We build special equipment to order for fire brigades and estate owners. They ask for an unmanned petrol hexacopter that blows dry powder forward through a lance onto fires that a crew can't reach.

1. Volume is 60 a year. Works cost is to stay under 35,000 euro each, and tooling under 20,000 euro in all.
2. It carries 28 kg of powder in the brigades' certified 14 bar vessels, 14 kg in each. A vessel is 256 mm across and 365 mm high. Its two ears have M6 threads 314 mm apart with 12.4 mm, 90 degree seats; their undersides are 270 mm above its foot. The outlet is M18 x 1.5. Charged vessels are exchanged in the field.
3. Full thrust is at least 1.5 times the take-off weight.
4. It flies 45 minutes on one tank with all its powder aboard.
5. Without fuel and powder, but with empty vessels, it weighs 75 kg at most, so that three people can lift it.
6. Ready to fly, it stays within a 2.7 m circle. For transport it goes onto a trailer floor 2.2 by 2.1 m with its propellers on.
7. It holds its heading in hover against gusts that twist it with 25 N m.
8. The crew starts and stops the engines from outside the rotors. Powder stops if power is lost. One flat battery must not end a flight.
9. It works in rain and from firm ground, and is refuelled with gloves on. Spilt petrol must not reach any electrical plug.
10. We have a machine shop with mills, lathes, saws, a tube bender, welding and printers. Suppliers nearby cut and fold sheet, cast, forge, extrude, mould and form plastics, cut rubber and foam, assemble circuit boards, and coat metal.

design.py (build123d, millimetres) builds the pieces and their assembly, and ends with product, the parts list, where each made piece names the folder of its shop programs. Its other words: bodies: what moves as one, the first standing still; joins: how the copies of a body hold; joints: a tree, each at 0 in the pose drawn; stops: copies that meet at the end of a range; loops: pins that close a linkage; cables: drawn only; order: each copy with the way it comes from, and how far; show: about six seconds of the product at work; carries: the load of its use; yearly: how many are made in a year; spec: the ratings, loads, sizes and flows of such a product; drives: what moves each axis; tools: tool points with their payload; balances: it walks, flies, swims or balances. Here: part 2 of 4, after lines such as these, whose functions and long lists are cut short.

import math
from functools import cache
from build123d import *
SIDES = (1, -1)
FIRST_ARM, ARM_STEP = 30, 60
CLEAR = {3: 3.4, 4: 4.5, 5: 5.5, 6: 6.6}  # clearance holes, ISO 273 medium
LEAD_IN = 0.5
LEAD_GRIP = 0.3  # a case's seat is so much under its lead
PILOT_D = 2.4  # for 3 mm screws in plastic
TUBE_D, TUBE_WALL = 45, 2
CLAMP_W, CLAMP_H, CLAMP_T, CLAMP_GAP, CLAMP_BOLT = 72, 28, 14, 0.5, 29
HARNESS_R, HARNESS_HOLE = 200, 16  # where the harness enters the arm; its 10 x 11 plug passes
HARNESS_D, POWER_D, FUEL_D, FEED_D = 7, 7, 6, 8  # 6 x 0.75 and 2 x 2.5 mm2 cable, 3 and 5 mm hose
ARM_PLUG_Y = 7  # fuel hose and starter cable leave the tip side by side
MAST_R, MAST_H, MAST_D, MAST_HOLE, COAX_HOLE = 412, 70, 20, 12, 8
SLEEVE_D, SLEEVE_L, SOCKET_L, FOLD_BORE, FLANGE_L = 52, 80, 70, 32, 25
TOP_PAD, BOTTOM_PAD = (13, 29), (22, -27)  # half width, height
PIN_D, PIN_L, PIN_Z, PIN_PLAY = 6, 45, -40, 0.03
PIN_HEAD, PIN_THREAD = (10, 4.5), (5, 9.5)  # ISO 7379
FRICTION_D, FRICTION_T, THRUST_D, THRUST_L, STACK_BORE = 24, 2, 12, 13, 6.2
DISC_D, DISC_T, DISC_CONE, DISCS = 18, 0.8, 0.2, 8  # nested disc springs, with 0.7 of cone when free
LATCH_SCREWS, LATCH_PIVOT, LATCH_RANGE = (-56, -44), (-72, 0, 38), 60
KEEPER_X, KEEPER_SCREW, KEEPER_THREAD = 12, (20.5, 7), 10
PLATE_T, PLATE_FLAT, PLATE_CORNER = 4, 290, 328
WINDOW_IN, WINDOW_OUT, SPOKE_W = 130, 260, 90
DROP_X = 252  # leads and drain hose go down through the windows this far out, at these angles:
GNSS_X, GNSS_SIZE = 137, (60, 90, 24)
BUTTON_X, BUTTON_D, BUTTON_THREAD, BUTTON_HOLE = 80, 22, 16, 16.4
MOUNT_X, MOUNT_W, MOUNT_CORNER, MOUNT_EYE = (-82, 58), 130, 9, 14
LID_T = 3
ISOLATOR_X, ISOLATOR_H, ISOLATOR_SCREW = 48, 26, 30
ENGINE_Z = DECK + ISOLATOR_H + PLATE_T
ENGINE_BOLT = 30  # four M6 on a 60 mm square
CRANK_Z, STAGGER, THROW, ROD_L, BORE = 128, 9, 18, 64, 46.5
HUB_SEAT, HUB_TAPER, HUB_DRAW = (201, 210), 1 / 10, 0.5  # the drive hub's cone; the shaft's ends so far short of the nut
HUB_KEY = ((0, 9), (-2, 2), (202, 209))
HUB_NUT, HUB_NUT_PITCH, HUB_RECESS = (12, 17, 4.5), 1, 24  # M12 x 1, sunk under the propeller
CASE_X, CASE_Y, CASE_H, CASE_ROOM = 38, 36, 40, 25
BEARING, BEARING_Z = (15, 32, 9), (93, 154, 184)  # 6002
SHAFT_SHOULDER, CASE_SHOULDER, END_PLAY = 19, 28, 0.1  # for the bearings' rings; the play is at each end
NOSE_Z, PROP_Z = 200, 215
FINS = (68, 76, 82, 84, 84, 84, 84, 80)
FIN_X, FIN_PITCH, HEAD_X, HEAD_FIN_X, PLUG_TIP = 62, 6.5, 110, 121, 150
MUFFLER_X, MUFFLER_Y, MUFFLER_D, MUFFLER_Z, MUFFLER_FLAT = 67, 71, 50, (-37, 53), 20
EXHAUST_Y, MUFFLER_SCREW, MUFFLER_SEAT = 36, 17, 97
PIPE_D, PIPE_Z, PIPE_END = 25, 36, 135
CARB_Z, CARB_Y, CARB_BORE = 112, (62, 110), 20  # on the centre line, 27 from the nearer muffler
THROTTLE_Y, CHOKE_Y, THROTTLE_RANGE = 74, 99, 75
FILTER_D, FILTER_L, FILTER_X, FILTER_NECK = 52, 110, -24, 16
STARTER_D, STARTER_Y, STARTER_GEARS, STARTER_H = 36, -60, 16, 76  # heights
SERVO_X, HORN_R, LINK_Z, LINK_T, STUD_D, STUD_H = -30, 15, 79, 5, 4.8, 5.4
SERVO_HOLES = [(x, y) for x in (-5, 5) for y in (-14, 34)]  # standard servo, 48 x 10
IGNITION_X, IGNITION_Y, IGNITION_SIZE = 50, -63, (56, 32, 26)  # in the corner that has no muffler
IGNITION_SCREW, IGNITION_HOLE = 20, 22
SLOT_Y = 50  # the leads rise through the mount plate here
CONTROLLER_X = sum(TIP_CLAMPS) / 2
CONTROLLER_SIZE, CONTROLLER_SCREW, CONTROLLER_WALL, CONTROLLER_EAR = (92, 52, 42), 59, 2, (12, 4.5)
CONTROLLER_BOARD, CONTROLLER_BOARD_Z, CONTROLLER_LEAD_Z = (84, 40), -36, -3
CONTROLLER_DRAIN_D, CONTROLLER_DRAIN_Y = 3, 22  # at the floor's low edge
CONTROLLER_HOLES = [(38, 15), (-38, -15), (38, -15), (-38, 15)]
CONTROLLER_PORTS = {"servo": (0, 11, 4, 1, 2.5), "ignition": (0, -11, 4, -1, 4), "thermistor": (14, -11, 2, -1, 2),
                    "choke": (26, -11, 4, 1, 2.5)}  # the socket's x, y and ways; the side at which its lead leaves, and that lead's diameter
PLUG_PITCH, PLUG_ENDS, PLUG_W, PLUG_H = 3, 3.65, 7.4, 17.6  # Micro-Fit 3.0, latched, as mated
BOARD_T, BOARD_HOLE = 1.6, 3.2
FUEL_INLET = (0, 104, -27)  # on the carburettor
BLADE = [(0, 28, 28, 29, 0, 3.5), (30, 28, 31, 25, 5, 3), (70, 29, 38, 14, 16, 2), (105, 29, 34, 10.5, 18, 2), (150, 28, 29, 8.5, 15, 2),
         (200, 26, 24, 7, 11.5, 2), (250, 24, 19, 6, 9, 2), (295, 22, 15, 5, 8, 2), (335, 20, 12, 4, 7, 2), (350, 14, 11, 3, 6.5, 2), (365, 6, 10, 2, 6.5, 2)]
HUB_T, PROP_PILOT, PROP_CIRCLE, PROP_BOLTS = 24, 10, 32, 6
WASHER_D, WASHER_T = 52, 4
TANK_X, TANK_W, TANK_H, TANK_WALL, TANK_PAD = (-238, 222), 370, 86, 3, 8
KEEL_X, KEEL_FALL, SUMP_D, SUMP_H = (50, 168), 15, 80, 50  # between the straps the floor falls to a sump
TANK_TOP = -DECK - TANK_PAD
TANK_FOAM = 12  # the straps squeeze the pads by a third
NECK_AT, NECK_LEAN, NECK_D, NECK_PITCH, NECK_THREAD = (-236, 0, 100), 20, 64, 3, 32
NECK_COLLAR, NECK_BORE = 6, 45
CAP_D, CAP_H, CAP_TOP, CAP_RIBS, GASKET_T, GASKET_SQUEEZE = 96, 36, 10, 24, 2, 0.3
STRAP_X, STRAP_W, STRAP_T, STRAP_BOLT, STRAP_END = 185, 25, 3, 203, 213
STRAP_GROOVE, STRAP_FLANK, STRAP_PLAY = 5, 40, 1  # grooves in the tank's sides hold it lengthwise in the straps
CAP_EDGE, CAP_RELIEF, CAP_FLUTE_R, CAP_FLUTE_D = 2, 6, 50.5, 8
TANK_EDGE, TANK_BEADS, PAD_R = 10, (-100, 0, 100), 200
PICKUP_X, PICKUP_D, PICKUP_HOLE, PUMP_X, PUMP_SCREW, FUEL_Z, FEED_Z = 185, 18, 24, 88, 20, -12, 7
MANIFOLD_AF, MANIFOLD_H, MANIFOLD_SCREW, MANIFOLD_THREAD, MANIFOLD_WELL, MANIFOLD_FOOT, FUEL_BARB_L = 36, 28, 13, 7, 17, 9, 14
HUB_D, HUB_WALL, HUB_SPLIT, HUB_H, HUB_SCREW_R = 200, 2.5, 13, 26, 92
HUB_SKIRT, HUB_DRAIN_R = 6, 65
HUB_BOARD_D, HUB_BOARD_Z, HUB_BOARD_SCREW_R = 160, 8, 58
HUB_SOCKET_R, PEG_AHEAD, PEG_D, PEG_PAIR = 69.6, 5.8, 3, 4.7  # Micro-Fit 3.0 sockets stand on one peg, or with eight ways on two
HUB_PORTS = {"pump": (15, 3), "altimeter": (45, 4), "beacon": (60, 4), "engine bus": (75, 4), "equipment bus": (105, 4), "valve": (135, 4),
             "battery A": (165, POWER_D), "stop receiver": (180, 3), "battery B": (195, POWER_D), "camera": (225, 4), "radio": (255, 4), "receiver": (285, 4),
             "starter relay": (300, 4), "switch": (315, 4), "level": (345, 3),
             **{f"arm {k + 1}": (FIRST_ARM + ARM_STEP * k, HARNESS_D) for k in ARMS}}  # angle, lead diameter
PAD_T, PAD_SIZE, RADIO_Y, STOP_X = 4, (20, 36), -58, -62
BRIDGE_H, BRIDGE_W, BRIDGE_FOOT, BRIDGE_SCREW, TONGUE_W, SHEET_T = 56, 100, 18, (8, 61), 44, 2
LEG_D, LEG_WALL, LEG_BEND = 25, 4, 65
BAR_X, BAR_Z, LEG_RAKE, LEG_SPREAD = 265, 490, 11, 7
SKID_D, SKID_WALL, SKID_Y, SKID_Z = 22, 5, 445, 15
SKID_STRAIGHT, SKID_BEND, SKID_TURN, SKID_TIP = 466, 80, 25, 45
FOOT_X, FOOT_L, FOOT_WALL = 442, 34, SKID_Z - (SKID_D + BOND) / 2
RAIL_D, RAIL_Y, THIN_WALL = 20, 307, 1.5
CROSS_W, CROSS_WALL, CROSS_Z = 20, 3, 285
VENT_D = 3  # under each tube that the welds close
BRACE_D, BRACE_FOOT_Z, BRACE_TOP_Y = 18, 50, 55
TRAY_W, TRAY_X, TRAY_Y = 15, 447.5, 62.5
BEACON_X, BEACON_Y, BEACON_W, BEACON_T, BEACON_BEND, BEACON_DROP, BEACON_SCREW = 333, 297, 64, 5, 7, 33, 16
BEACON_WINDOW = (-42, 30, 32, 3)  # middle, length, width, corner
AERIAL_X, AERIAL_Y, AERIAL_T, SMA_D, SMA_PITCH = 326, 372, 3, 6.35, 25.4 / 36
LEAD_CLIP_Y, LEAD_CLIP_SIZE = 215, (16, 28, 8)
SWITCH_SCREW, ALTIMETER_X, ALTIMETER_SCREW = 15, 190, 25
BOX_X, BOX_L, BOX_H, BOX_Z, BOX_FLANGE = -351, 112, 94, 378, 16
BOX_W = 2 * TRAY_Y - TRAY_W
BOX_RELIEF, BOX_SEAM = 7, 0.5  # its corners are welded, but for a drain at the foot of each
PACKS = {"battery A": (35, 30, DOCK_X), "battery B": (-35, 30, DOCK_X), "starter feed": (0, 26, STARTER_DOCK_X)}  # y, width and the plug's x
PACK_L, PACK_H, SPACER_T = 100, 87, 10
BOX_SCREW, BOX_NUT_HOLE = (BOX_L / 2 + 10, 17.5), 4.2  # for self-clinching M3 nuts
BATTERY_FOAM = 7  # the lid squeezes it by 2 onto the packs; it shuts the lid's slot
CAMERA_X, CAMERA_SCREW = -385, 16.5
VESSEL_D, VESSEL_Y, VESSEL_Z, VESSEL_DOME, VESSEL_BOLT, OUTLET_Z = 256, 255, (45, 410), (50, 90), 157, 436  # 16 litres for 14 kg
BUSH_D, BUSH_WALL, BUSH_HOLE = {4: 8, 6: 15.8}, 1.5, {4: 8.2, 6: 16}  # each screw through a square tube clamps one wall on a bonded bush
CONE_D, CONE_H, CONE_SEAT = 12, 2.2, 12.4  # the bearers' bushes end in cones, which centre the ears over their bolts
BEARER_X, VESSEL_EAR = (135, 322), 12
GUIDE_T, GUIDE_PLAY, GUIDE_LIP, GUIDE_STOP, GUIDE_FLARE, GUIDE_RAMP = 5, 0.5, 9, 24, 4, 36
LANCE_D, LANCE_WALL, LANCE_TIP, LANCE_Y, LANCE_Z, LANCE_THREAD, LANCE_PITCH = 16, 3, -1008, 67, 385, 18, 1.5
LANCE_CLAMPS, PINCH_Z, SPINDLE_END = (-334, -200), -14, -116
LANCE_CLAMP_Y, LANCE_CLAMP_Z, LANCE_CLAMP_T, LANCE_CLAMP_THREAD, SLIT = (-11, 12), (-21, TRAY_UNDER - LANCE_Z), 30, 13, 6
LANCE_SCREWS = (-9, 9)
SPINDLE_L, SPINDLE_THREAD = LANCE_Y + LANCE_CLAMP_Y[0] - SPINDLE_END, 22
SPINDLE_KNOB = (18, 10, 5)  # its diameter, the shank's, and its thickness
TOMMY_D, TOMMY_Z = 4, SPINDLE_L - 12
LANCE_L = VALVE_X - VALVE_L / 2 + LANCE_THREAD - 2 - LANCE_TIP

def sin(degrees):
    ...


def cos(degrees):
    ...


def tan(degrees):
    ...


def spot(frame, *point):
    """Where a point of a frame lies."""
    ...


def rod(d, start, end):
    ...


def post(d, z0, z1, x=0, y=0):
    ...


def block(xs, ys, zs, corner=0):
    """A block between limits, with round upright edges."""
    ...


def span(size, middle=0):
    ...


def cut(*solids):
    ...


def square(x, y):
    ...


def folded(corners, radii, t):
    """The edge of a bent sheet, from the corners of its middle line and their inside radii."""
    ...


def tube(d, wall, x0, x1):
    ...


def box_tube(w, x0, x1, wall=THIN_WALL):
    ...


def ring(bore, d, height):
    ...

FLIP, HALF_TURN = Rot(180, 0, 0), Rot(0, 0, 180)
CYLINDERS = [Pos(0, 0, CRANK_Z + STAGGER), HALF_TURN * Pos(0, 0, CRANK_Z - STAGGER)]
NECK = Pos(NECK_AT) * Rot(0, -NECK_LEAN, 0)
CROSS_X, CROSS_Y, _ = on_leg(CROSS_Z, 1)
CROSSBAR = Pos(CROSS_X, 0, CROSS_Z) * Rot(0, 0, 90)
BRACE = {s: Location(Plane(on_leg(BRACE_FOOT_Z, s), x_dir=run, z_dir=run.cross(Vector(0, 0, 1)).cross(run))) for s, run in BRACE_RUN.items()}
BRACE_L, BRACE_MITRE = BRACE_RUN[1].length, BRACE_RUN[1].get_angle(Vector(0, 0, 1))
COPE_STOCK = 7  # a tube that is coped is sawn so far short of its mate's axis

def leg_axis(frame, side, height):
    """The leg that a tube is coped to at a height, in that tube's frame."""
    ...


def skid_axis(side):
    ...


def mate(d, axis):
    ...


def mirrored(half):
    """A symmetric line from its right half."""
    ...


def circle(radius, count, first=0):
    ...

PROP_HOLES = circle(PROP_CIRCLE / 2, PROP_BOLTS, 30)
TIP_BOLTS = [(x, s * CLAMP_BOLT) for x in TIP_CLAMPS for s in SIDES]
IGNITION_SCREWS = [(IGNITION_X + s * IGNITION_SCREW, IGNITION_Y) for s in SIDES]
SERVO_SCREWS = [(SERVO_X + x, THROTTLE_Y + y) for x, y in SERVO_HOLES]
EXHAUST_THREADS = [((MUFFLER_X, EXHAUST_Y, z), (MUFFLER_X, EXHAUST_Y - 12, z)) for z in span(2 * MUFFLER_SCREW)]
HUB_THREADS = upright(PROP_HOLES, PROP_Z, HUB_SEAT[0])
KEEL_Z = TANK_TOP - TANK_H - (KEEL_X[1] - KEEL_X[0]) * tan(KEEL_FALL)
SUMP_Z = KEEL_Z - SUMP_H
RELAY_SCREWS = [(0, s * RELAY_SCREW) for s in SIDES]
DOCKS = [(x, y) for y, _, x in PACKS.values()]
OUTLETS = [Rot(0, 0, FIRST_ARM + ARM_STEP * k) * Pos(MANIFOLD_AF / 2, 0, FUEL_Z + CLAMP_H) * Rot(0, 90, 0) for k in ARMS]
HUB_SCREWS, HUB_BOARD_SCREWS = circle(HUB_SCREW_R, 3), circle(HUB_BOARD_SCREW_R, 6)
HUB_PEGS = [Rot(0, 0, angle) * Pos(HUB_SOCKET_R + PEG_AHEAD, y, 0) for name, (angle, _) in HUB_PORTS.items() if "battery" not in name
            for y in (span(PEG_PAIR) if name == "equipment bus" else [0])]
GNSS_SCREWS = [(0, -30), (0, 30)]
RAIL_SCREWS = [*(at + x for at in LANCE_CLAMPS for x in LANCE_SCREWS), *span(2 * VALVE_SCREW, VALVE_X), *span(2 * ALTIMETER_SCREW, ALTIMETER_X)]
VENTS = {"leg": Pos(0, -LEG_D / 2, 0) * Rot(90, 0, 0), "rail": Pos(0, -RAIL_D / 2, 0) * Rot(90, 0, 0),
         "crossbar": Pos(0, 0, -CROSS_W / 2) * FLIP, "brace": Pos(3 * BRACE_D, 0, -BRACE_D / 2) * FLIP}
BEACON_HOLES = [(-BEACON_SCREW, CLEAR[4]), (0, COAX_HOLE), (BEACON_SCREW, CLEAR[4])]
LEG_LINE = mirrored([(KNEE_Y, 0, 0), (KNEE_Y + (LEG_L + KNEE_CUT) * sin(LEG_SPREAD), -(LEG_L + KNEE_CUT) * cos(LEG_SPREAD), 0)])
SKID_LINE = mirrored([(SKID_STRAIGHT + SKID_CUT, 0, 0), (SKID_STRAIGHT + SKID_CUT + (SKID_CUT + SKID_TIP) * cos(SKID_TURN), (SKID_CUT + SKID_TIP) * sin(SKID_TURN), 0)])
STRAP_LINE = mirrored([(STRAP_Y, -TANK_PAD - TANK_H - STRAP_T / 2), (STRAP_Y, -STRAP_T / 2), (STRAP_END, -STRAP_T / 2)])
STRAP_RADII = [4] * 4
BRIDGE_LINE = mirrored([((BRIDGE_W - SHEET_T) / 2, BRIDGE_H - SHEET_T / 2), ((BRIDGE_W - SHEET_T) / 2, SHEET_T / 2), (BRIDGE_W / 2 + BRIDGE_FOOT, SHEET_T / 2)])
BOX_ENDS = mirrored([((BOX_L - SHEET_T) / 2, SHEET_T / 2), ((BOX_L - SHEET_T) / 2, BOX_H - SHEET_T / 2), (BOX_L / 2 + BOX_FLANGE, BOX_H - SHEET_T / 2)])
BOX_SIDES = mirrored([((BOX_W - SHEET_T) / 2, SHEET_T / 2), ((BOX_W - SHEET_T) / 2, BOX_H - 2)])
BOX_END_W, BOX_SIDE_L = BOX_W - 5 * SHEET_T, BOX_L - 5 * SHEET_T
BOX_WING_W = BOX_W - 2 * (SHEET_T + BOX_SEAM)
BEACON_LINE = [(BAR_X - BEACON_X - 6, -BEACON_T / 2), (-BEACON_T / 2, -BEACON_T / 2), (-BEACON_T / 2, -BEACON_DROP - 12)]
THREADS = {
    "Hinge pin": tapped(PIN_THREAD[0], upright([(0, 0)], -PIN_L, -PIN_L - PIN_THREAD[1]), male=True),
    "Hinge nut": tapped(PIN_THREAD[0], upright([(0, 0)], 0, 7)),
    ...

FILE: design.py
# ================================================================ Engine mount
@cache
def make_mount_plate():
    with BuildPart() as plate:
        with BuildSketch() as plan:
            with Locations((sum(MOUNT_X) / 2, 0)):
                Rectangle(MOUNT_X[1] - MOUNT_X[0], MOUNT_W)
                chamfer(plan.vertices(), MOUNT_CORNER)
                with Locations([(0, s * SLOT_Y) for s in SIDES]):
                    SlotOverall(84, 16, mode=Mode.SUBTRACT)
                RectangleRounded(44, 56, 8, mode=Mode.SUBTRACT)
        extrude(amount=PLATE_T)
        with Locations(TIP_BOLTS + square(ISOLATOR_X, ISOLATOR_SCREW)):
            Hole(CLEAR[5] / 2)
        with Locations([(MOUNT_X[0] + MOUNT_EYE, s * (MOUNT_W / 2 - MOUNT_EYE)) for s in SIDES]):  # lashing eyes
            Hole(CLEAR[6] / 2)
    return plate.part


@cache
def make_engine_plate():
    """Carries engine, servo and ignition"""
    with BuildPart() as plate:
        with BuildSketch() as plan:
            Polygon((-56, -42), (21, -42), (21, -80), (79, -80), (79, -46), (56, -36), (56, 42), (-13, 42), (-13, 116), (-47, 116), (-47, 50), (-56, 42), align=None)
            fillet(plan.vertices(), 5)
            Circle(22, mode=Mode.SUBTRACT)
            with Locations((SERVO_X, THROTTLE_Y + 10)):  # standard servo, 40 x 20
                RectangleRounded(21, 41, 1, mode=Mode.SUBTRACT)
            with Locations((IGNITION_X, IGNITION_Y)):  # the ignition's leads pass here
                Circle(IGNITION_HOLE / 2, mode=Mode.SUBTRACT)
        extrude(amount=PLATE_T / 2, both=True)
        for d, places in ((CLEAR[6], square(ENGINE_BOLT, ENGINE_BOLT)), (CLEAR[5], square(ISOLATOR_X, ISOLATOR_SCREW)), (CLEAR[4], IGNITION_SCREWS), (3, SERVO_SCREWS)):
            with Locations(places):
                Hole(d / 2)
    return plate.part


@cache
def make_controller_plate():
    """Ties the tip clamps together below, and is the controller's lid"""
    with BuildPart() as plate:
        with BuildSketch():
            RectangleRounded(2 * CONTROLLER_SCREW + CONTROLLER_EAR[0], CLAMP_W + 4, 6)
        extrude(amount=LID_T)
        Hole(HARNESS_HOLE / 2)
        with Locations([(x - CONTROLLER_X, y) for x, y in TIP_BOLTS]):
            Hole(CLEAR[5] / 2)
        with Locations([(s * CONTROLLER_SCREW, 0) for s in SIDES]):
            Hole(3 / 2)
    return plate.part


@cache
def make_controller_case():
    length, width, depth = CONTROLLER_SIZE
    floor = CONTROLLER_WALL - depth
    with BuildPart() as case:
        with BuildSketch():
            RectangleRounded(length, width, 6)
        extrude(amount=-depth)
        fillet(case.faces().sort_by(Axis.Z)[0].edges(), 1.5)
        with BuildSketch():  # ears, whose screws pass beside the clamps
            SlotCenterToCenter(2 * CONTROLLER_SCREW, CONTROLLER_EAR[0])
        extrude(amount=-CONTROLLER_EAR[1])
        with BuildSketch():
            RectangleRounded(length - 2 * CONTROLLER_WALL, width - 2 * CONTROLLER_WALL, 4)
        extrude(amount=floor, mode=Mode.SUBTRACT)
        for x, y in CONTROLLER_HOLES:
            add(post(6.5, floor, CONTROLLER_BOARD_Z, x, y))
            cut(post(PILOT_D, floor, 0, x, y))
        with Locations([(s * CONTROLLER_SCREW, 0) for s in SIDES]):
            Hole(CLEAR[3] / 2)
        with Locations((0, CONTROLLER_DRAIN_Y)):
            Hole(CONTROLLER_DRAIN_D / 2)
        for x, _, _, side, d in CONTROLLER_PORTS.values():  # each lead is plugged in from above and laid in a notch; the rim is bedded in silicone
            with BuildSketch(Plane.XZ.offset(-side * width / 2)):
                with Locations((x, 0)):
                    SlotCenterToCenter(-2 * CONTROLLER_LEAD_Z, d - LEAD_GRIP, rotation=90)
            extrude(amount=2 * CONTROLLER_WALL, both=True, mode=Mode.SUBTRACT)
    return case.part


@cache
def make_controller_board():
    with BuildPart() as board:
        with BuildSketch():
            Rectangle(*CONTROLLER_BOARD)
        extrude(amount=BOARD_T)
        with Locations(CONTROLLER_HOLES):
            Hole(BOARD_HOLE / 2)
    return board.part


@cache
def make_throttle_link():
    """Acetal, since a metal joint would make radio noise"""
    with BuildPart() as link:
        with BuildSketch():
            SlotCenterToCenter(-SERVO_X, 11)
        extrude(amount=LINK_T)
        with GridLocations(-SERVO_X, 0, 2, 1):
            Hole(5 / 2)
    return link.part


# ================================================================ Propellers
def blade_section(r):
    """A rounded aerofoil at a radius, which grows into the hub's full section; the second blade has negative radii."""
    side, foil = math.copysign(1, r), min(abs(r) / 70, 1)
    a, b = next((a, b) for a, b in zip(BLADE, BLADE[1:]) if abs(r) <= b[0])
    _, lead, trail, thick, angle, full = (u + (v - u) * (abs(r) - a[0]) / (b[0] - a[0]) for u, v in zip(a, b))
    points = []
    for k in range(13):
        along, up = (math.copysign(abs(round(v, 9)) ** (2 / full), v) for v in (cos(30 * k), sin(30 * k)))
        x = along * (lead + trail) / 2
        z = thick / 2 * (up * (1 + 0.3 * foil * side * along) + 0.4 * foil * (0.5 - along**2)) + side * x * tan(angle)
        points.append(Vector(x + side * (lead - trail) / 2, r, z + HUB_T / 2))
    ways = [(points[(k + 1) % 12] - points[(k - 1) % 12]) / 2 for k in range(13)]
    quarters = []
    for k in range(0, 12, 3):
        chord = (points[k + 3] - points[k]) / 200  # leaves the faint crease that parts back and face
        ends = [ways[n] + chord * (n % 6 == 0) for n in (k, k + 3)]
        quarters.append(Edge.make_spline(points[k:k + 4], ends, parameters=[0, 1, 2, 3], scale=False))
    return Wire(quarters)


@cache
def blades():
    """Both blades and the hub, as one loft from tip to tip."""
    return Solid.make_loft([blade_section(BLADE[-1][0] * sin(5 * k) / sin(85)) for k in range(-17, 18)])


@cache
def make_propeller_cw():
    with BuildPart() as propeller:
        add(blades())
        cut(*(block(span(100), span(300), zs) for zs in ((-10, 0), (HUB_T, HUB_T + 10))))  # the hub's faces
        Hole(PROP_PILOT / 2)
        with Locations(PROP_HOLES):
            Hole(CLEAR[5] / 2)
    return propeller.part


@cache
def make_propeller_ccw():
    with BuildPart() as propeller:
        add(make_propeller_cw())
        mirror(about=Plane.YZ, mode=Mode.REPLACE)
    return propeller.part


@cache
def make_hub_washer():
    with BuildPart() as washer:
        add(ring(PROP_PILOT, WASHER_D, WASHER_T))
        chamfer(washer.faces().sort_by(Axis.Z)[-1].outer_wire().edges(), LEAD_IN)
        with Locations(PROP_HOLES):
            Hole(CLEAR[5] / 2)
    return washer.part


# ================================================================ Fuel system
@cache
def tank_body(wall):
    """The 15 litre tank as a solid; with a wall, the room inside it"""
    shift, floor, keel = wall * tan(KEEL_FALL / 2), TANK_TOP - TANK_H + wall, KEEL_Z + wall
    with BuildPart() as body:
        with BuildSketch(Plane.XY.offset(TANK_TOP - wall)):
            with Locations((sum(TANK_X) / 2, 0)):
                RectangleRounded(TANK_X[1] - TANK_X[0] - 2 * wall, TANK_W - 2 * wall, 22 - wall)
        extrude(amount=KEEL_Z)
        with BuildSketch(Plane.XZ) as side:
            Polygon(*mirrored([(KEEL_X[0] - shift, keel), (KEEL_X[1] - shift, floor), (TANK_W, floor), (TANK_W, 0)]), align=None)
            for z, radius in ((keel, 30 - wall), (floor, 30 + wall)):
                fillet([v for v in side.vertices() if abs(v.Y - z) < 0.01 and abs(v.X) < TANK_W], radius)
        extrude(amount=TANK_W, both=True, mode=Mode.INTERSECT)
        walls = body.faces().filter_by(lambda face: abs(face.normal_at().Z) < 0.01)
        fillet(walls.edges().filter_by(Axis.Z, reverse=True), TANK_EDGE - wall)
        add(post(SUMP_D - 2 * wall, SUMP_Z + wall, keel))
        for end, radius in ((0, 8 - wall), (-1, 3 + wall)):
            fillet(body.edges().filter_by(lambda edge: edge.is_closed).sort_by(Axis.Z)[end], radius)
        for x in TANK_BEADS:  # beads stiffen the top
            cut(rod(60 + 2 * wall, (x, -TANK_W, TANK_TOP + 25), (x, TANK_W, TANK_TOP + 25)))
        with BuildSketch():
            flank = [(STRAP_W / 2 + STRAP_PLAY + STRAP_GROOVE * (1 - abs(s)) / tan(STRAP_FLANK), s * STRAP_GROOVE) for s in (-1, 0, 1)]
            with Locations(square(STRAP_X, TANK_W / 2)):
                Polygon(*mirrored(flank), align=None)
            if wall:
                offset(amount=wall, kind=Kind.INTERSECTION)
        extrude(amount=SUMP_Z, mode=Mode.SUBTRACT)
        add(rod(NECK_D - 2 * wall, spot(NECK, 0, 0, -wall - NECK_THREAD), spot(NECK, 0, 0, -180)))
        fillet(body.edges().filter_by(GeomType.ELLIPSE).group_by(Axis.Z)[-1], 3 + wall)
        fillet(body.faces().sort_by(Axis.Z)[-1].edges(), 5 - wall)
    return body.part


@cache
def make_fuel_tank():
    with BuildPart() as tank:
        add(tank_body(0))
        cut(tank_body(TANK_WALL))
        with Locations(NECK * Pos(0, 0, -NECK_THREAD)):
            Hole(NECK_BORE / 2, 2 * TANK_WALL)
        with Locations((PICKUP_X, 0, TANK_TOP), (0, 0, SUMP_Z)):
            Hole(PICKUP_HOLE / 2, 2 * TANK_WALL)
    return tank.part


@cache
def make_filler_cap():
    with BuildPart() as cap:
        with BuildSketch():
            Circle(CAP_D / 2)
        extrude(amount=-CAP_H)
        chamfer(cap.faces().sort_by(Axis.Z)[-1].edges(), CAP_EDGE)
        with Locations((0, 0, -CAP_H)):
            Hole(NECK_D / 2, CAP_H - CAP_TOP)  # M64 x 3
        cut(post(NECK_D + 1, -CAP_TOP - CAP_RELIEF, -CAP_TOP))  # the thread's run-out keeps the gasket
        with PolarLocations(CAP_FLUTE_R, CAP_RIBS):
            Hole(CAP_FLUTE_D / 2)
        Hole(5 / 2)  # M5, for the vent
    return cap.part


@cache
def make_cap_gasket():
    return ring(NECK_D - 14, NECK_D + 1.08, GASKET_T)


@cache
def make_tank_strap():
    with BuildPart() as strap:
        extrude(Plane.XZ * folded(STRAP_LINE, STRAP_RADII, STRAP_T), amount=STRAP_W / 2, both=True)
        with Locations([(s * STRAP_BOLT, 0) for s in SIDES]):
            Hole(CLEAR[5] / 2)
    return strap.part


def pad(length, width, t):
    with BuildPart() as part:
        with BuildSketch():
            RectangleRounded(length, width, 3)
        extrude(amount=t)
    return part.part


@cache
def make_tank_pad():
    return pad(60, 40, TANK_FOAM)


@cache
def make_damping_pad():
    return pad(*PAD_SIZE, PAD_T)


@cache
def make_fuel_manifold():
    """One inlet on top, and an outlet toward each arm"""
    with BuildPart() as manifold:
        with BuildSketch():
            RegularPolygon(MANIFOLD_AF / 2, 6, major_radius=False)
        extrude(amount=MANIFOLD_H)
        with Locations((0, 0, MANIFOLD_H)):
            Hole(10 / 2, MANIFOLD_THREAD)  # M10 x 1
            Hole(9 / 2, MANIFOLD_WELL)
        with Locations(OUTLETS):
            Hole(5 / 2, MANIFOLD_THREAD)
            Hole(4.2 / 2, MANIFOLD_AF / 2 - 2)
        with Locations([(s * MANIFOLD_SCREW, 0) for s in SIDES]):
            Hole(4 / 2, MANIFOLD_FOOT)
    return manifold.part


# ================================================================ Electronics
def hub_half(height):
    """A half of the hub box, open upward; its rim is bedded in silicone, and grips every lead in a half-round seat."""
    with BuildPart() as half:
        with BuildSketch():
            Circle(HUB_D / 2)
        extrude(amount=height)
        with BuildSketch(Plane.XY.offset(HUB_WALL)):
            Circle(HUB_D / 2 - HUB_WALL)
            with Locations(HUB_SCREWS):
                Circle(6.5, mode=Mode.SUBTRACT)
        extrude(amount=height, mode=Mode.SUBTRACT)
        with Locations(HUB_SCREWS):
            Hole(CLEAR[4] / 2)
    return half.part


def lead_seats():
    return [rod(d - LEAD_GRIP, (HUB_BOARD_D / 2, 0, HUB_SPLIT), (HUB_D, 0, HUB_SPLIT)).rotate(Axis.Z, angle) for angle, d in HUB_PORTS.values()]


@cache
def make_hub_box():
    with BuildPart() as box:
        add(hub_half(HUB_SPLIT))
        cut(*lead_seats())
        for x, y in HUB_BOARD_SCREWS:
            add(post(7, 0, HUB_BOARD_Z, x, y))
            cut(post(PILOT_D, 1, HUB_BOARD_Z, x, y))
        with Locations(RELAY_SCREWS + circle(HUB_DRAIN_R, 6, FIRST_ARM)):  # for the relay, and six drains
            Hole(CLEAR[3] / 2)
    return box.part


@cache
def make_hub_lid():
    with BuildPart() as lid:
        with Locations(Pos(0, 0, HUB_H) * FLIP):
            add(hub_half(HUB_H - HUB_SPLIT))
        r, low = HUB_D / 2, HUB_SPLIT - HUB_SKIRT
        with BuildSketch(Plane.XZ):  # a skirt leads drips past the joint
            Polygon((r - 1, HUB_SPLIT), (r + 0.5, HUB_SPLIT), (r + 0.5, low), (r + 2, low), (r + 2, HUB_H - 2), (r, HUB_H), (r - 1, HUB_H), align=None)
        revolve()
        cut(*lead_seats(), *(block((0, HUB_D), span(d), (low, HUB_SPLIT)).rotate(Axis.Z, angle) for angle, d in HUB_PORTS.values()))
    return lid.part


@cache
def make_hub_board():
    with BuildPart() as board:
        with BuildSketch():
            Circle(HUB_BOARD_D / 2)
        extrude(amount=BOARD_T)
        with Locations(HUB_BOARD_SCREWS):
            Hole(BOARD_HOLE / 2)
        with Locations(HUB_PEGS):
            Hole(PEG_D / 2)
    return board.part


@cache
def make_receiver_bridge():
    with BuildPart() as bridge:
        extrude(Plane.YZ * folded(BRIDGE_LINE, [SHEET_T] * 4, SHEET_T), amount=GNSS_SIZE[0] / 2, both=True)
        with BuildSketch(Plane.XY.offset(BRIDGE_H)):  # a tongue for the arming button
            with Locations(((BUTTON_X - GNSS_X) / 2, 0)):
                SlotCenterToCenter(GNSS_X - BUTTON_X, TONGUE_W)
        extrude(amount=-SHEET_T)
        with Locations(square(*BRIDGE_SCREW) + GNSS_SCREWS):
            Hole(CLEAR[4] / 2)
        with Locations((BUTTON_X - GNSS_X, 0)):
            Hole(BUTTON_HOLE / 2)
    return bridge.part


# ================================================================ Landing gear, TIG welded
def vent(name):
    return VENTS[name] * post(VENT_D, -7, 0)


def bent_tube(corners, radius, d, wall):
    with BuildPart() as bent:
        with BuildLine() as path:
            FilletPolyline(*corners, radius=radius)
        with BuildSketch(Plane(corners[0], x_dir=(0, 0, 1), z_dir=Vector(corners[1]) - Vector(corners[0]))):
            Circle(d / 2)
            Circle(d / 2 - wall, mode=Mode.SUBTRACT)
        sweep(path=path.line)
    return bent.part


@cache
def make_leg_frame():
    with BuildPart() as frame:
        add(bent_tube(LEG_LINE, LEG_BEND, LEG_D, LEG_WALL))
        cut(vent("leg"), *(mate(SKID_D, skid_axis(s)) for s in SIDES))
    return frame.part


@cache
def make_skid():
    return bent_tube(SKID_LINE, SKID_BEND, SKID_D, SKID_WALL)


@cache
def make_skid_sleeve():
    return tube(2 * SKID_Z, FOOT_WALL, *span(FOOT_L))


@cache
def make_side_rail():
    with BuildPart() as rail:
        add(tube(RAIL_D, THIN_WALL, *span(2 * (BAR_X - COPE_STOCK))))
        with Locations([(s * BAR_X, 0) for s in SIDES]):
            Hole(LEG_D / 2)
        cut(vent("rail"))
    return rail.part


@cache
def make_crossbar():
    with BuildPart() as bar:
        add(box_tube(CROSS_W, *span(2 * (CROSS_Y - COPE_STOCK)), CROSS_WALL))
        cut(vent("crossbar"), *(mate(LEG_D, leg_axis(CROSSBAR, s, CROSS_Z)) for s in SIDES))
    return bar.part


@cache
def make_brace_left():
    with BuildPart() as brace:
        add(tube(BRACE_D, THIN_WALL, COPE_STOCK, BRACE_L + BRACE_D))
        split(bisect_by=Plane((BRACE_L, 0, 0), z_dir=(cos(BRACE_MITRE), 0, sin(BRACE_MITRE))), keep=Keep.BOTTOM)
        cut(vent("brace"), mate(LEG_D, leg_axis(BRACE[1], 1, BRACE_FOOT_Z)))
    return brace.part


@cache
def make_brace_right():
    with BuildPart() as brace:
        add(make_brace_left())
        mirror(about=Plane.XZ, mode=Mode.REPLACE)
    return brace.part


@cache
def make_vessel_bearer():
    with BuildPart() as bearer:
        add(box_tube(CROSS_W, *(x - VESSEL_BOLT for x in BEARER_X)))
        Hole(CLEAR[6] / 2)
        cut(post(BUSH_HOLE[6], 0, CROSS_W))
    return bearer.part


@cache
def make_bearer_bush():
    bore, r, h = CLEAR[6] / 2, BUSH_D[6] / 2, CROSS_W - THIN_WALL
    with BuildPart() as bush:
        with BuildSketch(Plane.XZ):
            Polygon((bore, -h), (r, -h), (r, 0), (CONE_D / 2, 0), (CONE_D / 2 - CONE_H, CONE_H), (bore, CONE_H), align=None)
        revolve()
    return bush.part


@cache
def make_vessel_guide():
    """On a bearer's end. The vessel's ear rides up the ramp, meets the stop and drops into the flared notch."""
    notch = CROSS_W / 2 + GUIDE_PLAY
    mouth, throat = notch + GUIDE_FLARE, GUIDE_LIP - GUIDE_FLARE
    with BuildPart() as guide:
        with BuildSketch():
            Polygon((-mouth - 8, -CROSS_W), (mouth + GUIDE_RAMP, -CROSS_W), (mouth + GUIDE_RAMP, -CROSS_W / 2), (mouth + 3, GUIDE_LIP), (mouth, GUIDE_LIP), (notch, throat),
                    (notch, 0), (-notch, 0), (-notch, throat), (-mouth, GUIDE_STOP), (-mouth - 8, GUIDE_STOP), align=None)
        extrude(amount=GUIDE_T / 2, both=True)
    return guide.part


@cache
def make_rail_bush():
    return ring(BUSH_D[4] - 2 * BUSH_WALL, BUSH_D[4], TRAY_W - THIN_WALL)


def tray_tube(half, holes):
    """A side of the tray frame, mitred at both ends."""
    with BuildPart() as side:
        add(box_tube(TRAY_W, *span(2 * (half + TRAY_W))))
        for s in SIDES:
            split(bisect_by=Plane((s * half, 0, 0), z_dir=(-s, 1, 0)))
        for x in holes:
            with Locations((x, 0)):
                Hole(CLEAR[4] / 2)
            cut(post(BUSH_HOLE[4], -TRAY_W, 0, x))
    return side.part


@cache
def make_lance_rail():
    return tray_tube(TRAY_X, RAIL_SCREWS)


@cache
def make_tray_rail():
    return tray_tube(TRAY_X, [])


@cache
def make_tray_front():
    return tray_tube(TRAY_Y, [])


@cache
def make_tray_rear():
    return tray_tube(TRAY_Y, span(2 * SWITCH_SCREW))


@cache
def make_battery_box():
    with BuildPart() as box:
        extrude(Plane.XZ * folded(BOX_ENDS, [SHEET_T] * 4, SHEET_T), amount=BOX_END_W / 2, both=True)
        extrude(Plane.YZ * folded(BOX_SIDES, [SHEET_T] * 2, SHEET_T), amount=BOX_SIDE_L / 2, both=True)
        for s in SIDES:  # wings close the corners
            add(block(span(SHEET_T, s * (BOX_L - SHEET_T) / 2), span(BOX_WING_W), (BOX_RELIEF, BOX_H - BOX_RELIEF)))
            add(block(span(BOX_L), span(SHEET_T, s * (BOX_W - SHEET_T) / 2), (BOX_RELIEF, BOX_SIDES[0][1])))
        for d, places in ((BOX_NUT_HOLE, square(*BOX_SCREW)), (CLEAR[3], [(CAMERA_X - BOX_X, s * CAMERA_SCREW) for s in SIDES]), (BUTTON_HOLE, DOCKS)):
            with Locations(places):
                Hole(d / 2)
    return box.part


@cache
def make_battery_lid():
    with BuildPart() as lid:
        with BuildSketch():
            RectangleRounded(BOX_L + 2 * BOX_FLANGE, BOX_W - 2, 3)
            with Locations((-32, 0)):
                SlotOverall(36, 7, rotation=90, mode=Mode.SUBTRACT)
        extrude(amount=SHEET_T)
        with Locations(square(*BOX_SCREW)):
            Hole(CLEAR[3] / 2)
    return lid.part


@cache
def make_battery_spacer():
    """A foam comb that keeps the three packs apart"""
    with BuildPart() as spacer:
        with BuildSketch():
            RectangleRounded(BOX_L - 2 * SHEET_T, BOX_W - 2 * SHEET_T, 3)
            for y, width, _ in PACKS.values():
                with Locations((0, y)):
                    Rectangle(PACK_L, width, mode=Mode.SUBTRACT)
        extrude(amount=SPACER_T)
    return spacer.part


@cache
def make_battery_pad():
    return pad(BOX_L - 2 * SHEET_T, BOX_W - 2 * SHEET_T, BATTERY_FOAM)


@cache
def make_beacon_bracket():
    with BuildPart() as bracket:
        extrude(Plane.XZ * folded(BEACON_LINE, [BEACON_BEND], BEACON_T), amount=BEACON_W / 2, both=True)
        with BuildSketch():
            with Locations((BEACON_WINDOW[0], 0)):
                RectangleRounded(*BEACON_WINDOW[1:])
        extrude(amount=-BEACON_T, mode=Mode.SUBTRACT)
        for y, d in BEACON_HOLES:
            with Locations(Pos(0, y, -BEACON_DROP) * Rot(0, 90, 0)):
                Hole(d / 2)
    return bracket.part


@cache
def make_aerial_tab():
    with BuildPart() as tab:
        with BuildSketch():
            with Locations(((CROSS_X - AERIAL_X) / 2 + 1, 0)):
                SlotCenterToCenter(AERIAL_X - CROSS_X - 2, 20)
        extrude(amount=AERIAL_T)
        Hole(CLEAR[6] / 2)  # SMA bulkhead
    return tab.part


# ================================================================ Lance
@cache
def make_lance():
    return tube(LANCE_D, LANCE_WALL, 0, LANCE_L)  # M16 x 1.5 at the valve's end


@cache
def make_lance_clamp():
    with BuildPart() as clamp:
        with BuildSketch(Plane.YZ):
            with Locations((LANCE_CLAMP_Y[0], LANCE_CLAMP_Z[0])):
                Rectangle(LANCE_CLAMP_Y[1] - LANCE_CLAMP_Y[0], LANCE_CLAMP_Z[1] - LANCE_CLAMP_Z[0], align=Align.MIN)
            Circle(LANCE_D / 2, mode=Mode.SUBTRACT)
            Rectangle(SLIT, 30, align=(Align.CENTER, Align.MAX), mode=Mode.SUBTRACT)
        extrude(amount=LANCE_CLAMP_T / 2, both=True)
        cut(rod(CLEAR[5], (0, LANCE_CLAMP_Y[0], PINCH_Z), (0, 0, PINCH_Z)), rod(5, (0, 0, PINCH_Z), (0, LANCE_CLAMP_Y[1], PINCH_Z)))
        with Locations([(x, TRAY_Y - LANCE_Y, LANCE_CLAMP_Z[1]) for x in LANCE_SCREWS]):
            Hole(4 / 2, LANCE_CLAMP_THREAD)
    return clamp.part


@cache
def make_clamp_spindle():
    """Draws the front clamp shut, from the far side of the tray; a tommy bar tightens it."""
    with BuildPart() as spindle:
        knob, shank, knob_t = SPINDLE_KNOB
        add(post(knob, SPINDLE_L - knob_t, SPINDLE_L))
        add(post(shank, 0, SPINDLE_L))
        add(post(5, -SPINDLE_THREAD, 0))
        chamfer(spindle.faces().sort_by(Axis.Z)[0].edges(), LEAD_IN)
        cut(rod(TOMMY_D, (-knob, 0, TOMMY_Z), (knob, 0, TOMMY_Z)))
    return spindle.part

# ================================================================ The bought engine, in its parts
@cache
def crankcase():
    low, high = span(2 * CASE_H, CRANK_Z)
    with BuildPart() as case:
        add(block(span(2 * CASE_X), span(2 * CASE_Y), (low, high)))
        fillet(case.edges().filter_by(Axis.X), 11)
        with BuildSketch(Plane.XZ):  # foot and nose
            Polygon((0, ENGINE_Z), (25, ENGINE_Z), (27, low), (25, high), (19, NOSE_Z), (0, NOSE_Z), align=None)
        revolve()
        with BuildSketch(Plane.XY.offset(ENGINE_Z)):  # four mounting ears
            for angle in (45, -45):
                SlotCenterToCenter(2 * math.hypot(ENGINE_BOLT, ENGINE_BOLT), 16, rotation=angle)
        extrude(amount=12)
        for angle in (45, -45):  # ribs on the nose
            with BuildSketch(Plane.XZ.rotated((0, 0, angle))):
                Polygon((-36, high - 2), (36, high - 2), (17, NOSE_Z - 2), (-17, NOSE_Z - 2), align=None)
            extrude(amount=2, both=True)
        cut(post(64, *span(2 * CASE_ROOM, CRANK_Z)), post(CASE_SHOULDER, CRANK_Z, NOSE_Z), post(20, ENGINE_Z + 3, CRANK_Z))
        cut(post(BEARING[1], BEARING_Z[0], BEARING_Z[1] + BEARING[2]), post(BEARING[1], BEARING_Z[2], NOSE_Z))  # the shoulder between these seats takes the lift
        cut(*(rod(BORE + 1, spot(c, 20, 0, 0), spot(c, CASE_X, 0, 0)) for c in CYLINDERS))
        cut(rod(CARB_BORE, (0, 0, CARB_Z), (0, CASE_Y, CARB_Z)))
    return case.part


@cache
def make_upper_crankcase():
    with BuildPart() as half:
        add(crankcase())
        split(bisect_by=Plane.XY.offset(CRANK_Z))
        for x, y in square(31, 13):  # heads of the case screws
            add(post(8.5, CRANK_Z + CASE_H - 1, CRANK_Z + CASE_H + 5, x, y))
    return half.part


@cache
def make_lower_crankcase():
    with BuildPart() as half:
        add(crankcase())
        split(bisect_by=Plane.XY.offset(CRANK_Z), keep=Keep.BOTTOM)
        cut(*(rod(6, t["from"], t["to"]) for t in THREADS["Lower crankcase"]))
    return half.part


@cache
def make_cylinder():
    with BuildPart() as cylinder:
        with BuildSketch():  # the head's dome, slit into fins
            Polygon((HEAD_X - 1, 0), (HEAD_FIN_X, 0), (HEAD_FIN_X, 22), (HEAD_FIN_X - 5, 35), (HEAD_X - 1, 38), align=None)
        revolve(axis=Axis.X)
        with Locations((HEAD_FIN_X, 0, 0)), GridLocations(0, 7.5, 1, 9):
            Box(2 * (HEAD_FIN_X - HEAD_X), 4.5, 90, mode=Mode.SUBTRACT)
        cut(rod(20, (HEAD_X, 0, 0), (HEAD_FIN_X, 0, 0)))
        add(rod(56, (CASE_X, 0, 0), (HEAD_X - 1, 0, 0)))
        for k, d in enumerate(FINS):
            add(rod(d, (FIN_X + k * FIN_PITCH, 0, 0), (FIN_X + k * FIN_PITCH + 2, 0, 0)))
        with BuildSketch(Plane.YZ.offset(CASE_X)):  # base flange, with its screw heads
            RectangleRounded(62, 60, 8)
        extrude(amount=7)
        for y, z in square(25, 24):
            add(rod(8.5, (CASE_X + 7, y, z), (CASE_X + 12, y, z)))
        with BuildSketch(Plane.YZ.offset(CASE_X + 7)):  # transfer passages
            RectangleRounded(24, 66, 6)
        extrude(amount=FIN_X - CASE_X)
        with BuildSketch(Plane.XZ.offset(-EXHAUST_Y)):  # exhaust flange
            with Locations((MUFFLER_X, 0)):
                RectangleRounded(24, 48, 5)
        extrude(amount=24)
        cut(block(span(27, MUFFLER_X), (EXHAUST_Y, 50), span(60)))
        cut(rod(BORE, (CASE_X, 0, 0), (HEAD_X - 8, 0, 0)), rod(10, (CASE_X, 0, 0), (HEAD_FIN_X, 0, 0)), rod(16, (MUFFLER_X, 0, 0), (MUFFLER_X, EXHAUST_Y, 0)))
        cut(*(rod(5, *ends) for ends in EXHAUST_THREADS))
    return cylinder.part


@cache
def make_spark_plug():
    """M10 x 1, with its shielded cap."""
    with BuildPart() as plug:
        with BuildSketch(Plane.YZ.offset(HEAD_X)):
            RegularPolygon(7, 6, major_radius=False)
        extrude(amount=12)
        add(rod(10, (HEAD_X - 8, 0, 0), (PLUG_TIP, 0, 0)))
        add(rod(13, (HEAD_X + 12, 0, 0), (PLUG_TIP - 8, 0, 0)))
    return plug.part


def hub_cone(top):
    length = top - HUB_SEAT[0]
    return Solid.make_cone(BEARING[0] / 2, (BEARING[0] - HUB_TAPER * length) / 2, length, Plane.XY.offset(HUB_SEAT[0]))


@cache
def make_crankshaft():
    """With its key."""
    with BuildPart() as crank:
        add(post(BEARING[0], ENGINE_Z + 5, CRANK_Z - 20))
        add(post(SHAFT_SHOULDER, BEARING_Z[0] + BEARING[2] + END_PLAY, CRANK_Z - 20))
        add(post(SHAFT_SHOULDER, CRANK_Z + 20, BEARING_Z[1] - END_PLAY))
        add(post(BEARING[0], CRANK_Z + 20, HUB_SEAT[0]))
        add(hub_cone(HUB_SEAT[1] - HUB_DRAW))
        add(post(HUB_NUT[0], NOSE_Z, HUB_SEAT[1] + HUB_NUT[2]))
        add(post(PROP_PILOT - 0.1, NOSE_Z, PROP_Z + HUB_T + WASHER_T))
        add(block(*HUB_KEY))
        with BuildSketch(Plane.XY.offset(CRANK_Z)):  # the middle web
            SlotCenterToCenter(2 * THROW, 22, rotation=90)
        extrude(amount=3.5, both=True)
        for s in SIDES:  # a crankpin and its counterweighted web
            add(post(15, CRANK_Z, CRANK_Z + s * 20, 0, s * THROW))
            add(post(54, CRANK_Z + s * 14.5, CRANK_Z + s * 22.5))
    return crank.part


@cache
def make_drive_hub():
    """Its nut draws it onto the crankshaft's cone, which carries the torque; the key sets its timing magnet."""
    with BuildPart() as hub:
        add(post(48, HUB_SEAT[0], PROP_Z))
        cut(hub_cone(HUB_SEAT[1]), post(HUB_RECESS, HUB_SEAT[1], PROP_Z))
        cut(block(*HUB_KEY[:2], HUB_SEAT), *(rod(5, *ends) for ends in HUB_THREADS))
    return hub.part


@cache
def make_hub_nut():
    """Set with threadlocker; the hub's key keeps the torque of either sense off it."""
    return panel_nut(*HUB_NUT)


@cache
def make_main_bearing():
    return ring(BEARING[0] + 0.04, *BEARING[1:])


@cache
def make_shaft_seal():
    return ring(BEARING[0] + 0.04, BEARING[1], 6)


@cache
def make_connecting_rod():
    """With a needle cage in each eye."""
    with BuildPart() as conrod:
        with BuildSketch():
            Polygon((0, -7), (ROD_L, -5), (ROD_L, 5), (0, 7), align=None)
        extrude(amount=2.5, both=True)
        for x, eye, bore in ((0, 24, 15.06), (ROD_L, 17, 10.06)):
            add(post(eye, -5.3, 5.3, x))
            cut(post(bore, -6, 6, x))
    return conrod.part


@cache
def make_piston():
    """With its ring and pin."""
    with BuildPart() as piston:
        add(rod(BORE - 0.3, (-17, 0, 0), (17, 0, 0)))
        add(rod(BORE - 0.1, (12, 0, 0), (13.5, 0, 0)))
        cut(rod(BORE - 6, (-17, 0, 0), (11, 0, 0)))
        for s in SIDES:
            add(post(16, s * 5.5, s * 21))
        add(post(10, -6, 6))
    return piston.part


@cache
def make_hall_sensor():
    with BuildPart() as sensor:
        add(block(span(14), (-29, -15), (NOSE_Z - 11, NOSE_Z - 1), 2))
        cut(crankcase(), post(BEARING[1] + 2, 0, NOSE_Z))
    return sensor.part


@cache
def make_starter_gears():
    with BuildPart() as gears:
        with BuildSketch(Plane.XY.offset(ENGINE_Z)):
            with Locations((0, STARTER_Y / 2)):
                SlotCenterToCenter(-STARTER_Y, STARTER_D + 4, rotation=90)
        extrude(amount=STARTER_GEARS)
        cut(crankcase(), post(STARTER_D + 6, 0, CRANK_Z))
    return gears.part


@cache
def make_starter_motor():
    with BuildPart() as motor:
        add(post(STARTER_D, ENGINE_Z + STARTER_GEARS, ENGINE_Z + STARTER_H, 0, STARTER_Y))
        fillet(motor.faces().sort_by(Axis.Z)[-1].edges(), 4)
    return motor.part


@cache
def make_reed_block():
    with BuildPart() as reed:
        add(rod(32, (0, CASE_Y, 0), (0, CARB_Y[0], 0)))
        cut(rod(CARB_BORE, (0, 0, 0), (0, CARB_Y[0], 0)))
    return reed.part


@cache
def make_carburettor():
    with BuildPart() as carb:
        add(block(span(30), CARB_Y, span(34), 3))
        for y in (80, 88):  # mixture needles
            add(post(5, 17, 25, 9, y))
        add(post(4, FUEL_INLET[2], -17, *FUEL_INLET[:2]))
        cut(rod(CARB_BORE, (0, 0, 0), (0, CARB_Y[1], 0)), post(5.06, -17, 14, 0, THROTTLE_Y), post(5.06, -14, 17, 0, CHOKE_Y))
    return carb.part


@cache
def make_throttle():
    middle = CARB_Z - LINK_Z
    with BuildPart() as throttle:
        with BuildSketch(Plane.XY.offset(STUD_H)):
            with Locations((0, HORN_R / 2)):
                SlotCenterToCenter(HORN_R, 9, rotation=90)
        extrude(amount=3)
        add(post(STUD_D, 0, STUD_H, 0, HORN_R))
        add(post(5, STUD_H, middle + 13.8))
        add(rod(CARB_BORE - 0.3, (0, -0.5, middle), (0, 0.5, middle)).rotate(Axis.Z, THROTTLE_RANGE / 2))
        cut(post(3, 0, STUD_H + 3, 0, HORN_R))
    return throttle.part


@cache
def make_choke():
    """Its shaft is the output of the choke servo."""
    with BuildPart() as choke:
        add(post(5, -13.8, 25))
        add(rod(CARB_BORE - 0.3, (-0.5, 0, 0), (0.5, 0, 0)))
    return choke.part


@cache
def make_choke_servo():
    with BuildPart() as servo:
        add(cased((-24, 6), span(13), (17, 43), corner=2))
        cut(post(5.06, 0, 25.2))
    return servo.part


@cache
def make_air_filter():
    """Its cranked neck is turned inboard on both hands of engine."""
    with BuildPart() as can:
        add(rod(FILTER_D + 1.5, (FILTER_X, FILTER_NECK + 13, 0), (FILTER_X, FILTER_NECK + 16, 0)))  # the rolled seam
        for wall, mode in ((0, Mode.ADD), (2, Mode.SUBTRACT)):
            body = rod(FILTER_D - 2 * wall, (FILTER_X, FILTER_NECK + wall, 0), (FILTER_X, FILTER_L - 4 * wall, 0))
            add(body.fillet(12 - wall, body.faces().sort_by(Axis.Y)[0].edges()), mode=mode)
            for x, y in ((0, 0), (0, 2), (FILTER_X, FILTER_NECK - 1), (FILTER_X, FILTER_NECK + 3)):
                with BuildSketch(Plane.XZ.offset(-y)):
                    with Locations((x, 0)):
                        Circle(CARB_BORE / 2 + 3 - 1.5 * wall)
            loft(ruled=True, mode=mode)
        with Locations(Plane.XZ.offset(-FILTER_L) * Pos(FILTER_X, 0)):  # a sunk end with the air inlets
            Hole(FILTER_D / 2 - 2, 4)
            with PolarLocations(15, 6):
                Hole(6, 10)
    return can.part


def muffler_can(wall):
    """Round, with a flat toward the cylinder."""
    can = post(MUFFLER_D - 2 * wall, MUFFLER_Z[0] + wall, MUFFLER_Z[1] - wall, 0, MUFFLER_Y)
    return can.split(Plane.ZX.offset(MUFFLER_Y - MUFFLER_FLAT + wall))


@cache
def make_muffler():
    with BuildPart() as muffler:
        add(muffler_can(0))
        fillet(muffler.edges().filter_by(Plane.XY), 1.5)
        with BuildSketch(Plane.XZ.offset(-EXHAUST_Y)):
            RectangleRounded(22, 46, 5)
        extrude(amount=EXHAUST_Y - MUFFLER_Y)
        add(rod(PIPE_D, (0, MUFFLER_Y, PIPE_Z), (0, PIPE_END, PIPE_Z)))
        cut(muffler_can(1.5), rod(PIPE_D - 3, (0, MUFFLER_Y, PIPE_Z), (0, PIPE_END, PIPE_Z)), rod(16, (0, 0, 0), (0, MUFFLER_Y, 0)))
        for z in span(2 * MUFFLER_SCREW):  # the screws pass through tubes
            add(rod(10, (0, EXHAUST_Y, z), (0, MUFFLER_SEAT, z)))
            cut(rod(CLEAR[5], (0, 0, z), (0, MUFFLER_SEAT, z)))
    return muffler.part


# ================================================================ Other bought units
def cased(xs, ys, zs, threads=(), corner=3):
    """A unit in a case, with its tapped holes."""
    with BuildPart() as unit:
        add(block(xs, ys, zs, corner))
        fillet(unit.faces().sort_by(Axis.Z)[-1].edges(), corner / 3)
        cut(*(rod(t["d"], t["from"], t["to"]) for t in threads))
    return unit.part


@cache
def make_ignition_box():
    return cased(span(IGNITION_SIZE[0]), span(IGNITION_SIZE[1]), (0, IGNITION_SIZE[2]), THREADS["Ignition box"], 12)


def mated_plug(ways):
    """An upright socket with its plug, and the latch on their side."""
    with BuildPart() as plug:
        add(block(span(ways / 2 * PLUG_PITCH + PLUG_ENDS), span(PLUG_W), (0, PLUG_H)))
        add(block(span(3.4), (-PLUG_W / 2 - 2.5, 0), (6, PLUG_H)))
    return plug.part


@cache
def make_harness_plug():
    return mated_plug(6)


@cache
def make_lead_plug():
    return mated_plug(4)


@cache
def make_probe_plug():
    return mated_plug(2)


@cache
def make_servo():
    with BuildPart() as servo:
        add(block(span(20), (-10, 30), (-25, 10), 2))
        add(block(span(18), (-17, 37), (0, 2.5), 2))
        add(post(14, 10, 12))
        cut(post(6.06, 4, 12))
        with Locations(SERVO_HOLES):
            Hole(CLEAR[3] / 2)
    return servo.part


@cache
def make_servo_horn():
    with BuildPart() as horn:
        with BuildSketch():
            with Locations((0, HORN_R / 2)):
                SlotCenterToCenter(HORN_R, 10, rotation=90)
        extrude(amount=-3)
        add(post(6, ENGINE_Z + 4.1 - LINK_Z, 0))
        add(post(STUD_D, 0, STUD_H, 0, HORN_R))
        cut(post(3, -3, STUD_H, 0, HORN_R))
    return horn.part


@cache
def make_isolator():
    with BuildPart() as isolator:
        for zs in ((0, 8), (ISOLATOR_H - 8, ISOLATOR_H)):
            add(block(span(14), span(80), zs))
        with Locations([Pos(0, y + 1.5, ISOLATOR_H / 2) * Rot(90, 0, 0) for y in range(-20, 21, 8)]):
            add(ring(18, 24, 3))
        cut(*(rod(5, t["from"], t["to"]) for t in THREADS["Isolator"]))
    return isolator.part


@cache
def make_latch_base():
    x, _, z = LATCH_PIVOT
    with BuildPart() as base:
        add(block((x - 6, -22), span(24), (TOP_PAD[1], TOP_PAD[1] + 2), 3))
        for s in SIDES:
            add(block(span(10, x), span(2, s * 7), (TOP_PAD[1] + 1, z)))
            add(rod(10, (x, s * 6, z), (x, s * 8, z)))
        add(rod(4, (x, -8, z), (x, 8, z)))
        with Locations([(at, 0, z) for at in LATCH_SCREWS]):
            Hole(CLEAR[4] / 2)
    return base.part


@cache
def make_latch_lever():
    """The over-centre lever with its threaded rod and triangular loop."""
    x, _, z = LATCH_PIVOT
    with BuildPart() as latch:
        add(rod(10, (x, -5.8, z), (x, 5.8, z)))
        add(block((x, x + 12), span(11.6), (z - 2, z + 4)))
        add(block((x + 9, -36), span(20), (z - 3, z + 5), 4))
        add(rod(7, (-32, -11, z), (-32, 11, z)))
        add(rod(5, (-38, 0, z), (-10, 0, z)))
        with BuildSketch(Plane.XY.offset(z)) as loop:
            Polygon((-16, 0), (KEEPER_X + 4, -16), (KEEPER_X + 4, 16), align=None)
            fillet(loop.vertices(), 4.5)
            add(offset(loop.sketch, -4, mode=Mode.PRIVATE), mode=Mode.SUBTRACT)
        extrude(amount=2, both=True)
        cut(rod(4.1, (x, -8, z), (x, 8, z)))
        with Locations([(at, 0, z) for at in LATCH_SCREWS]):  # the key reaches the screws here
            Hole(8.5 / 2)
    return latch.part


@cache
def make_latch_keeper():
    with BuildPart() as keeper:
        add(block((1, FLANGE_L), span(24), (TOP_PAD[1], TOP_PAD[1] + 2), 2))
        add(block((2, KEEPER_X), span(9), (TOP_PAD[1] + 1, LATCH_PIVOT[2] + 3)))
        with Locations([(KEEPER_SCREW[0], s * KEEPER_SCREW[1], TOP_PAD[1]) for s in SIDES]):
            Hole(CLEAR[4] / 2)
    return keeper.part


@cache
def make_hinge_pin():
    """A shoulder screw. Its nut draws bush, springs, tongue and friction washer against the far ear with 8.3 kN;
    the hinge then slips at 24 N m, so an unlatched arm (12 N m at most) stays where it is left"""
    with BuildPart() as pin:
        add(post(PIN_D, -PIN_L, 0))
        chamfer(pin.faces().sort_by(Axis.Z)[0].edges(), 0.3)
        add(post(PIN_THREAD[0], -PIN_L - PIN_THREAD[1], 0))
        add(post(PIN_HEAD[0], 0, PIN_HEAD[1]))
        with BuildSketch(Plane.XY.offset(PIN_HEAD[1])):
            RegularPolygon(3 / 2, 6, major_radius=False)
        extrude(amount=-2.5, mode=Mode.SUBTRACT)
    return pin.part


@cache
def make_hinge_nut():
    with BuildPart() as nut:
        add(panel_nut(PIN_THREAD[0], 8, 5.5))
        add(ring(PIN_THREAD[0], 11.8, 1.2))  # the flange spreads the springs' force on the ear
        add(ring(PIN_THREAD[0], 7, 7))
    return nut.part


@cache
def make_friction_washer():
    return ring(STACK_BORE, FRICTION_D, FRICTION_T)


@cache
def make_thrust_bush():
    return ring(PIN_D + PIN_PLAY, THRUST_D - PIN_PLAY, THRUST_L)


@cache
def make_disc_springs():
    """The nest of eight, as pressed."""
    inner, outer, t = STACK_BORE / 2, DISC_D / 2, DISCS * DISC_T
    with BuildPart() as springs:
        with BuildSketch(Plane.XZ):
            Polygon((inner, DISC_CONE), (outer, 0), (outer, t), (inner, t + DISC_CONE), align=None)
        revolve()
    return springs.part


@cache
def make_arm_plug():
    with BuildPart() as plug:
        add(rod(TUBE_D - 2 * TUBE_WALL + 1, (-6, 0, 0), (0, 0, 0)))
        add(rod(TUBE_D, (0, 0, 0), (2, 0, 0)))
        cut(*(rod(POWER_D + 0.5, (-6, s * ARM_PLUG_Y, 0), (2, s * ARM_PLUG_Y, 0)) for s in SIDES))
    return plug.part


def grommet(hole, bore, sheet):
    with BuildPart() as part:
        add(post(hole + 2.4, -1.5, sheet + 1.5))
        cut(ring(hole, hole + 6, sheet), post(bore, -2, sheet + 2))
    return part.part


@cache
def make_harness_grommet():
    """It grips the harness, so that water from the arm stays out of the case"""
    return grommet(HARNESS_HOLE, HARNESS_D - 0.5, LID_T)


@cache
def make_tube_grommet():
    """As it lies on the tube's round wall."""
    with BuildPart() as part:
        add(post(HARNESS_HOLE + 2.4, 0, TUBE_D))
        cut(tube(TUBE_D, TUBE_WALL, *span(TUBE_D)))
        add(post(HARNESS_HOLE, 0, TUBE_D))
        add(tube(TUBE_D + 2, TUBE_WALL + 2, *span(TUBE_D)), mode=Mode.INTERSECT)
        cut(post(HARNESS_HOLE - 2.5, 0, TUBE_D))
    return part.part


@cache
def make_edge_clip():
    """It bites on the edge of a window in the lower plate, and its tie holds a lead where that leaves the body."""
    x = DROP_X - WINDOW_OUT
    with BuildPart() as clip:
        add(block((x, 8), (4, 14), span(PLATE_T + 3), 1))
        add(post(FEED_D + 4, -2, 2, x))
        cut(block((0, 8), (0, 14), span(PLATE_T)), post(FEED_D + 0.5, -4, 4, x))
    return clip.part


@cache
def make_lead_clip():
    """Holds an aerial's lead on the rear crossbar."""
    width, length, height = LEAD_CLIP_SIZE
    with BuildPart() as clip:
        add(block(span(width), span(length), (0, 2), 2))
        add(block(span(width / 2), span(length / 2), (0, height), 1))
        cut(rod(3, (0, -length, height / 2), (0, length, height / 2)))
    return clip.part


def cable_bush(hole):
    """Pushed into a plate, it keeps leads off the cut edge."""
    with BuildPart() as bush:
        add(ring(hole - 4, hole + 0.6, PLATE_T))
        with Locations((0, 0, PLATE_T)):
            add(ring(hole - 4, hole + 2.4, 1.5))
    return bush.part


@cache
def make_cable_bush():
    return cable_bush(COAX_HOLE)


@cache
def make_lead_bush():
    return cable_bush(IGNITION_HOLE)


@cache
def make_tank_bush():
    return grommet(PICKUP_HOLE, PICKUP_D - 0.8, TANK_WALL)


@cache
def make_skid_plug():
    with BuildPart() as plug:
        add(rod(SKID_D, (0, 0, 0), (9, 0, 0)))
        fillet(plug.faces().sort_by(Axis.X)[-1].edges(), 8)
        add(rod(SKID_D - 2 * SKID_WALL + 0.6, (-14, 0, 0), (0, 0, 0)))
    return plug.part


@cache
def make_filler_neck():
    with BuildPart() as neck:
        add(post(NECK_D, -NECK_THREAD, 0))
        add(post(NECK_D + 6, -NECK_THREAD - NECK_COLLAR, 4 - NECK_THREAD))
        cut(post(NECK_BORE, -NECK_THREAD, 0), post(NECK_D + 0.2, -NECK_THREAD - NECK_COLLAR, -NECK_THREAD))
    return neck.part


@cache
def make_cap_vent():
    with BuildPart() as vent:
        add(post(8, 0, 1.5))
        add(post(5, -CAP_TOP, 0))
        Hole(1)
    return vent.part
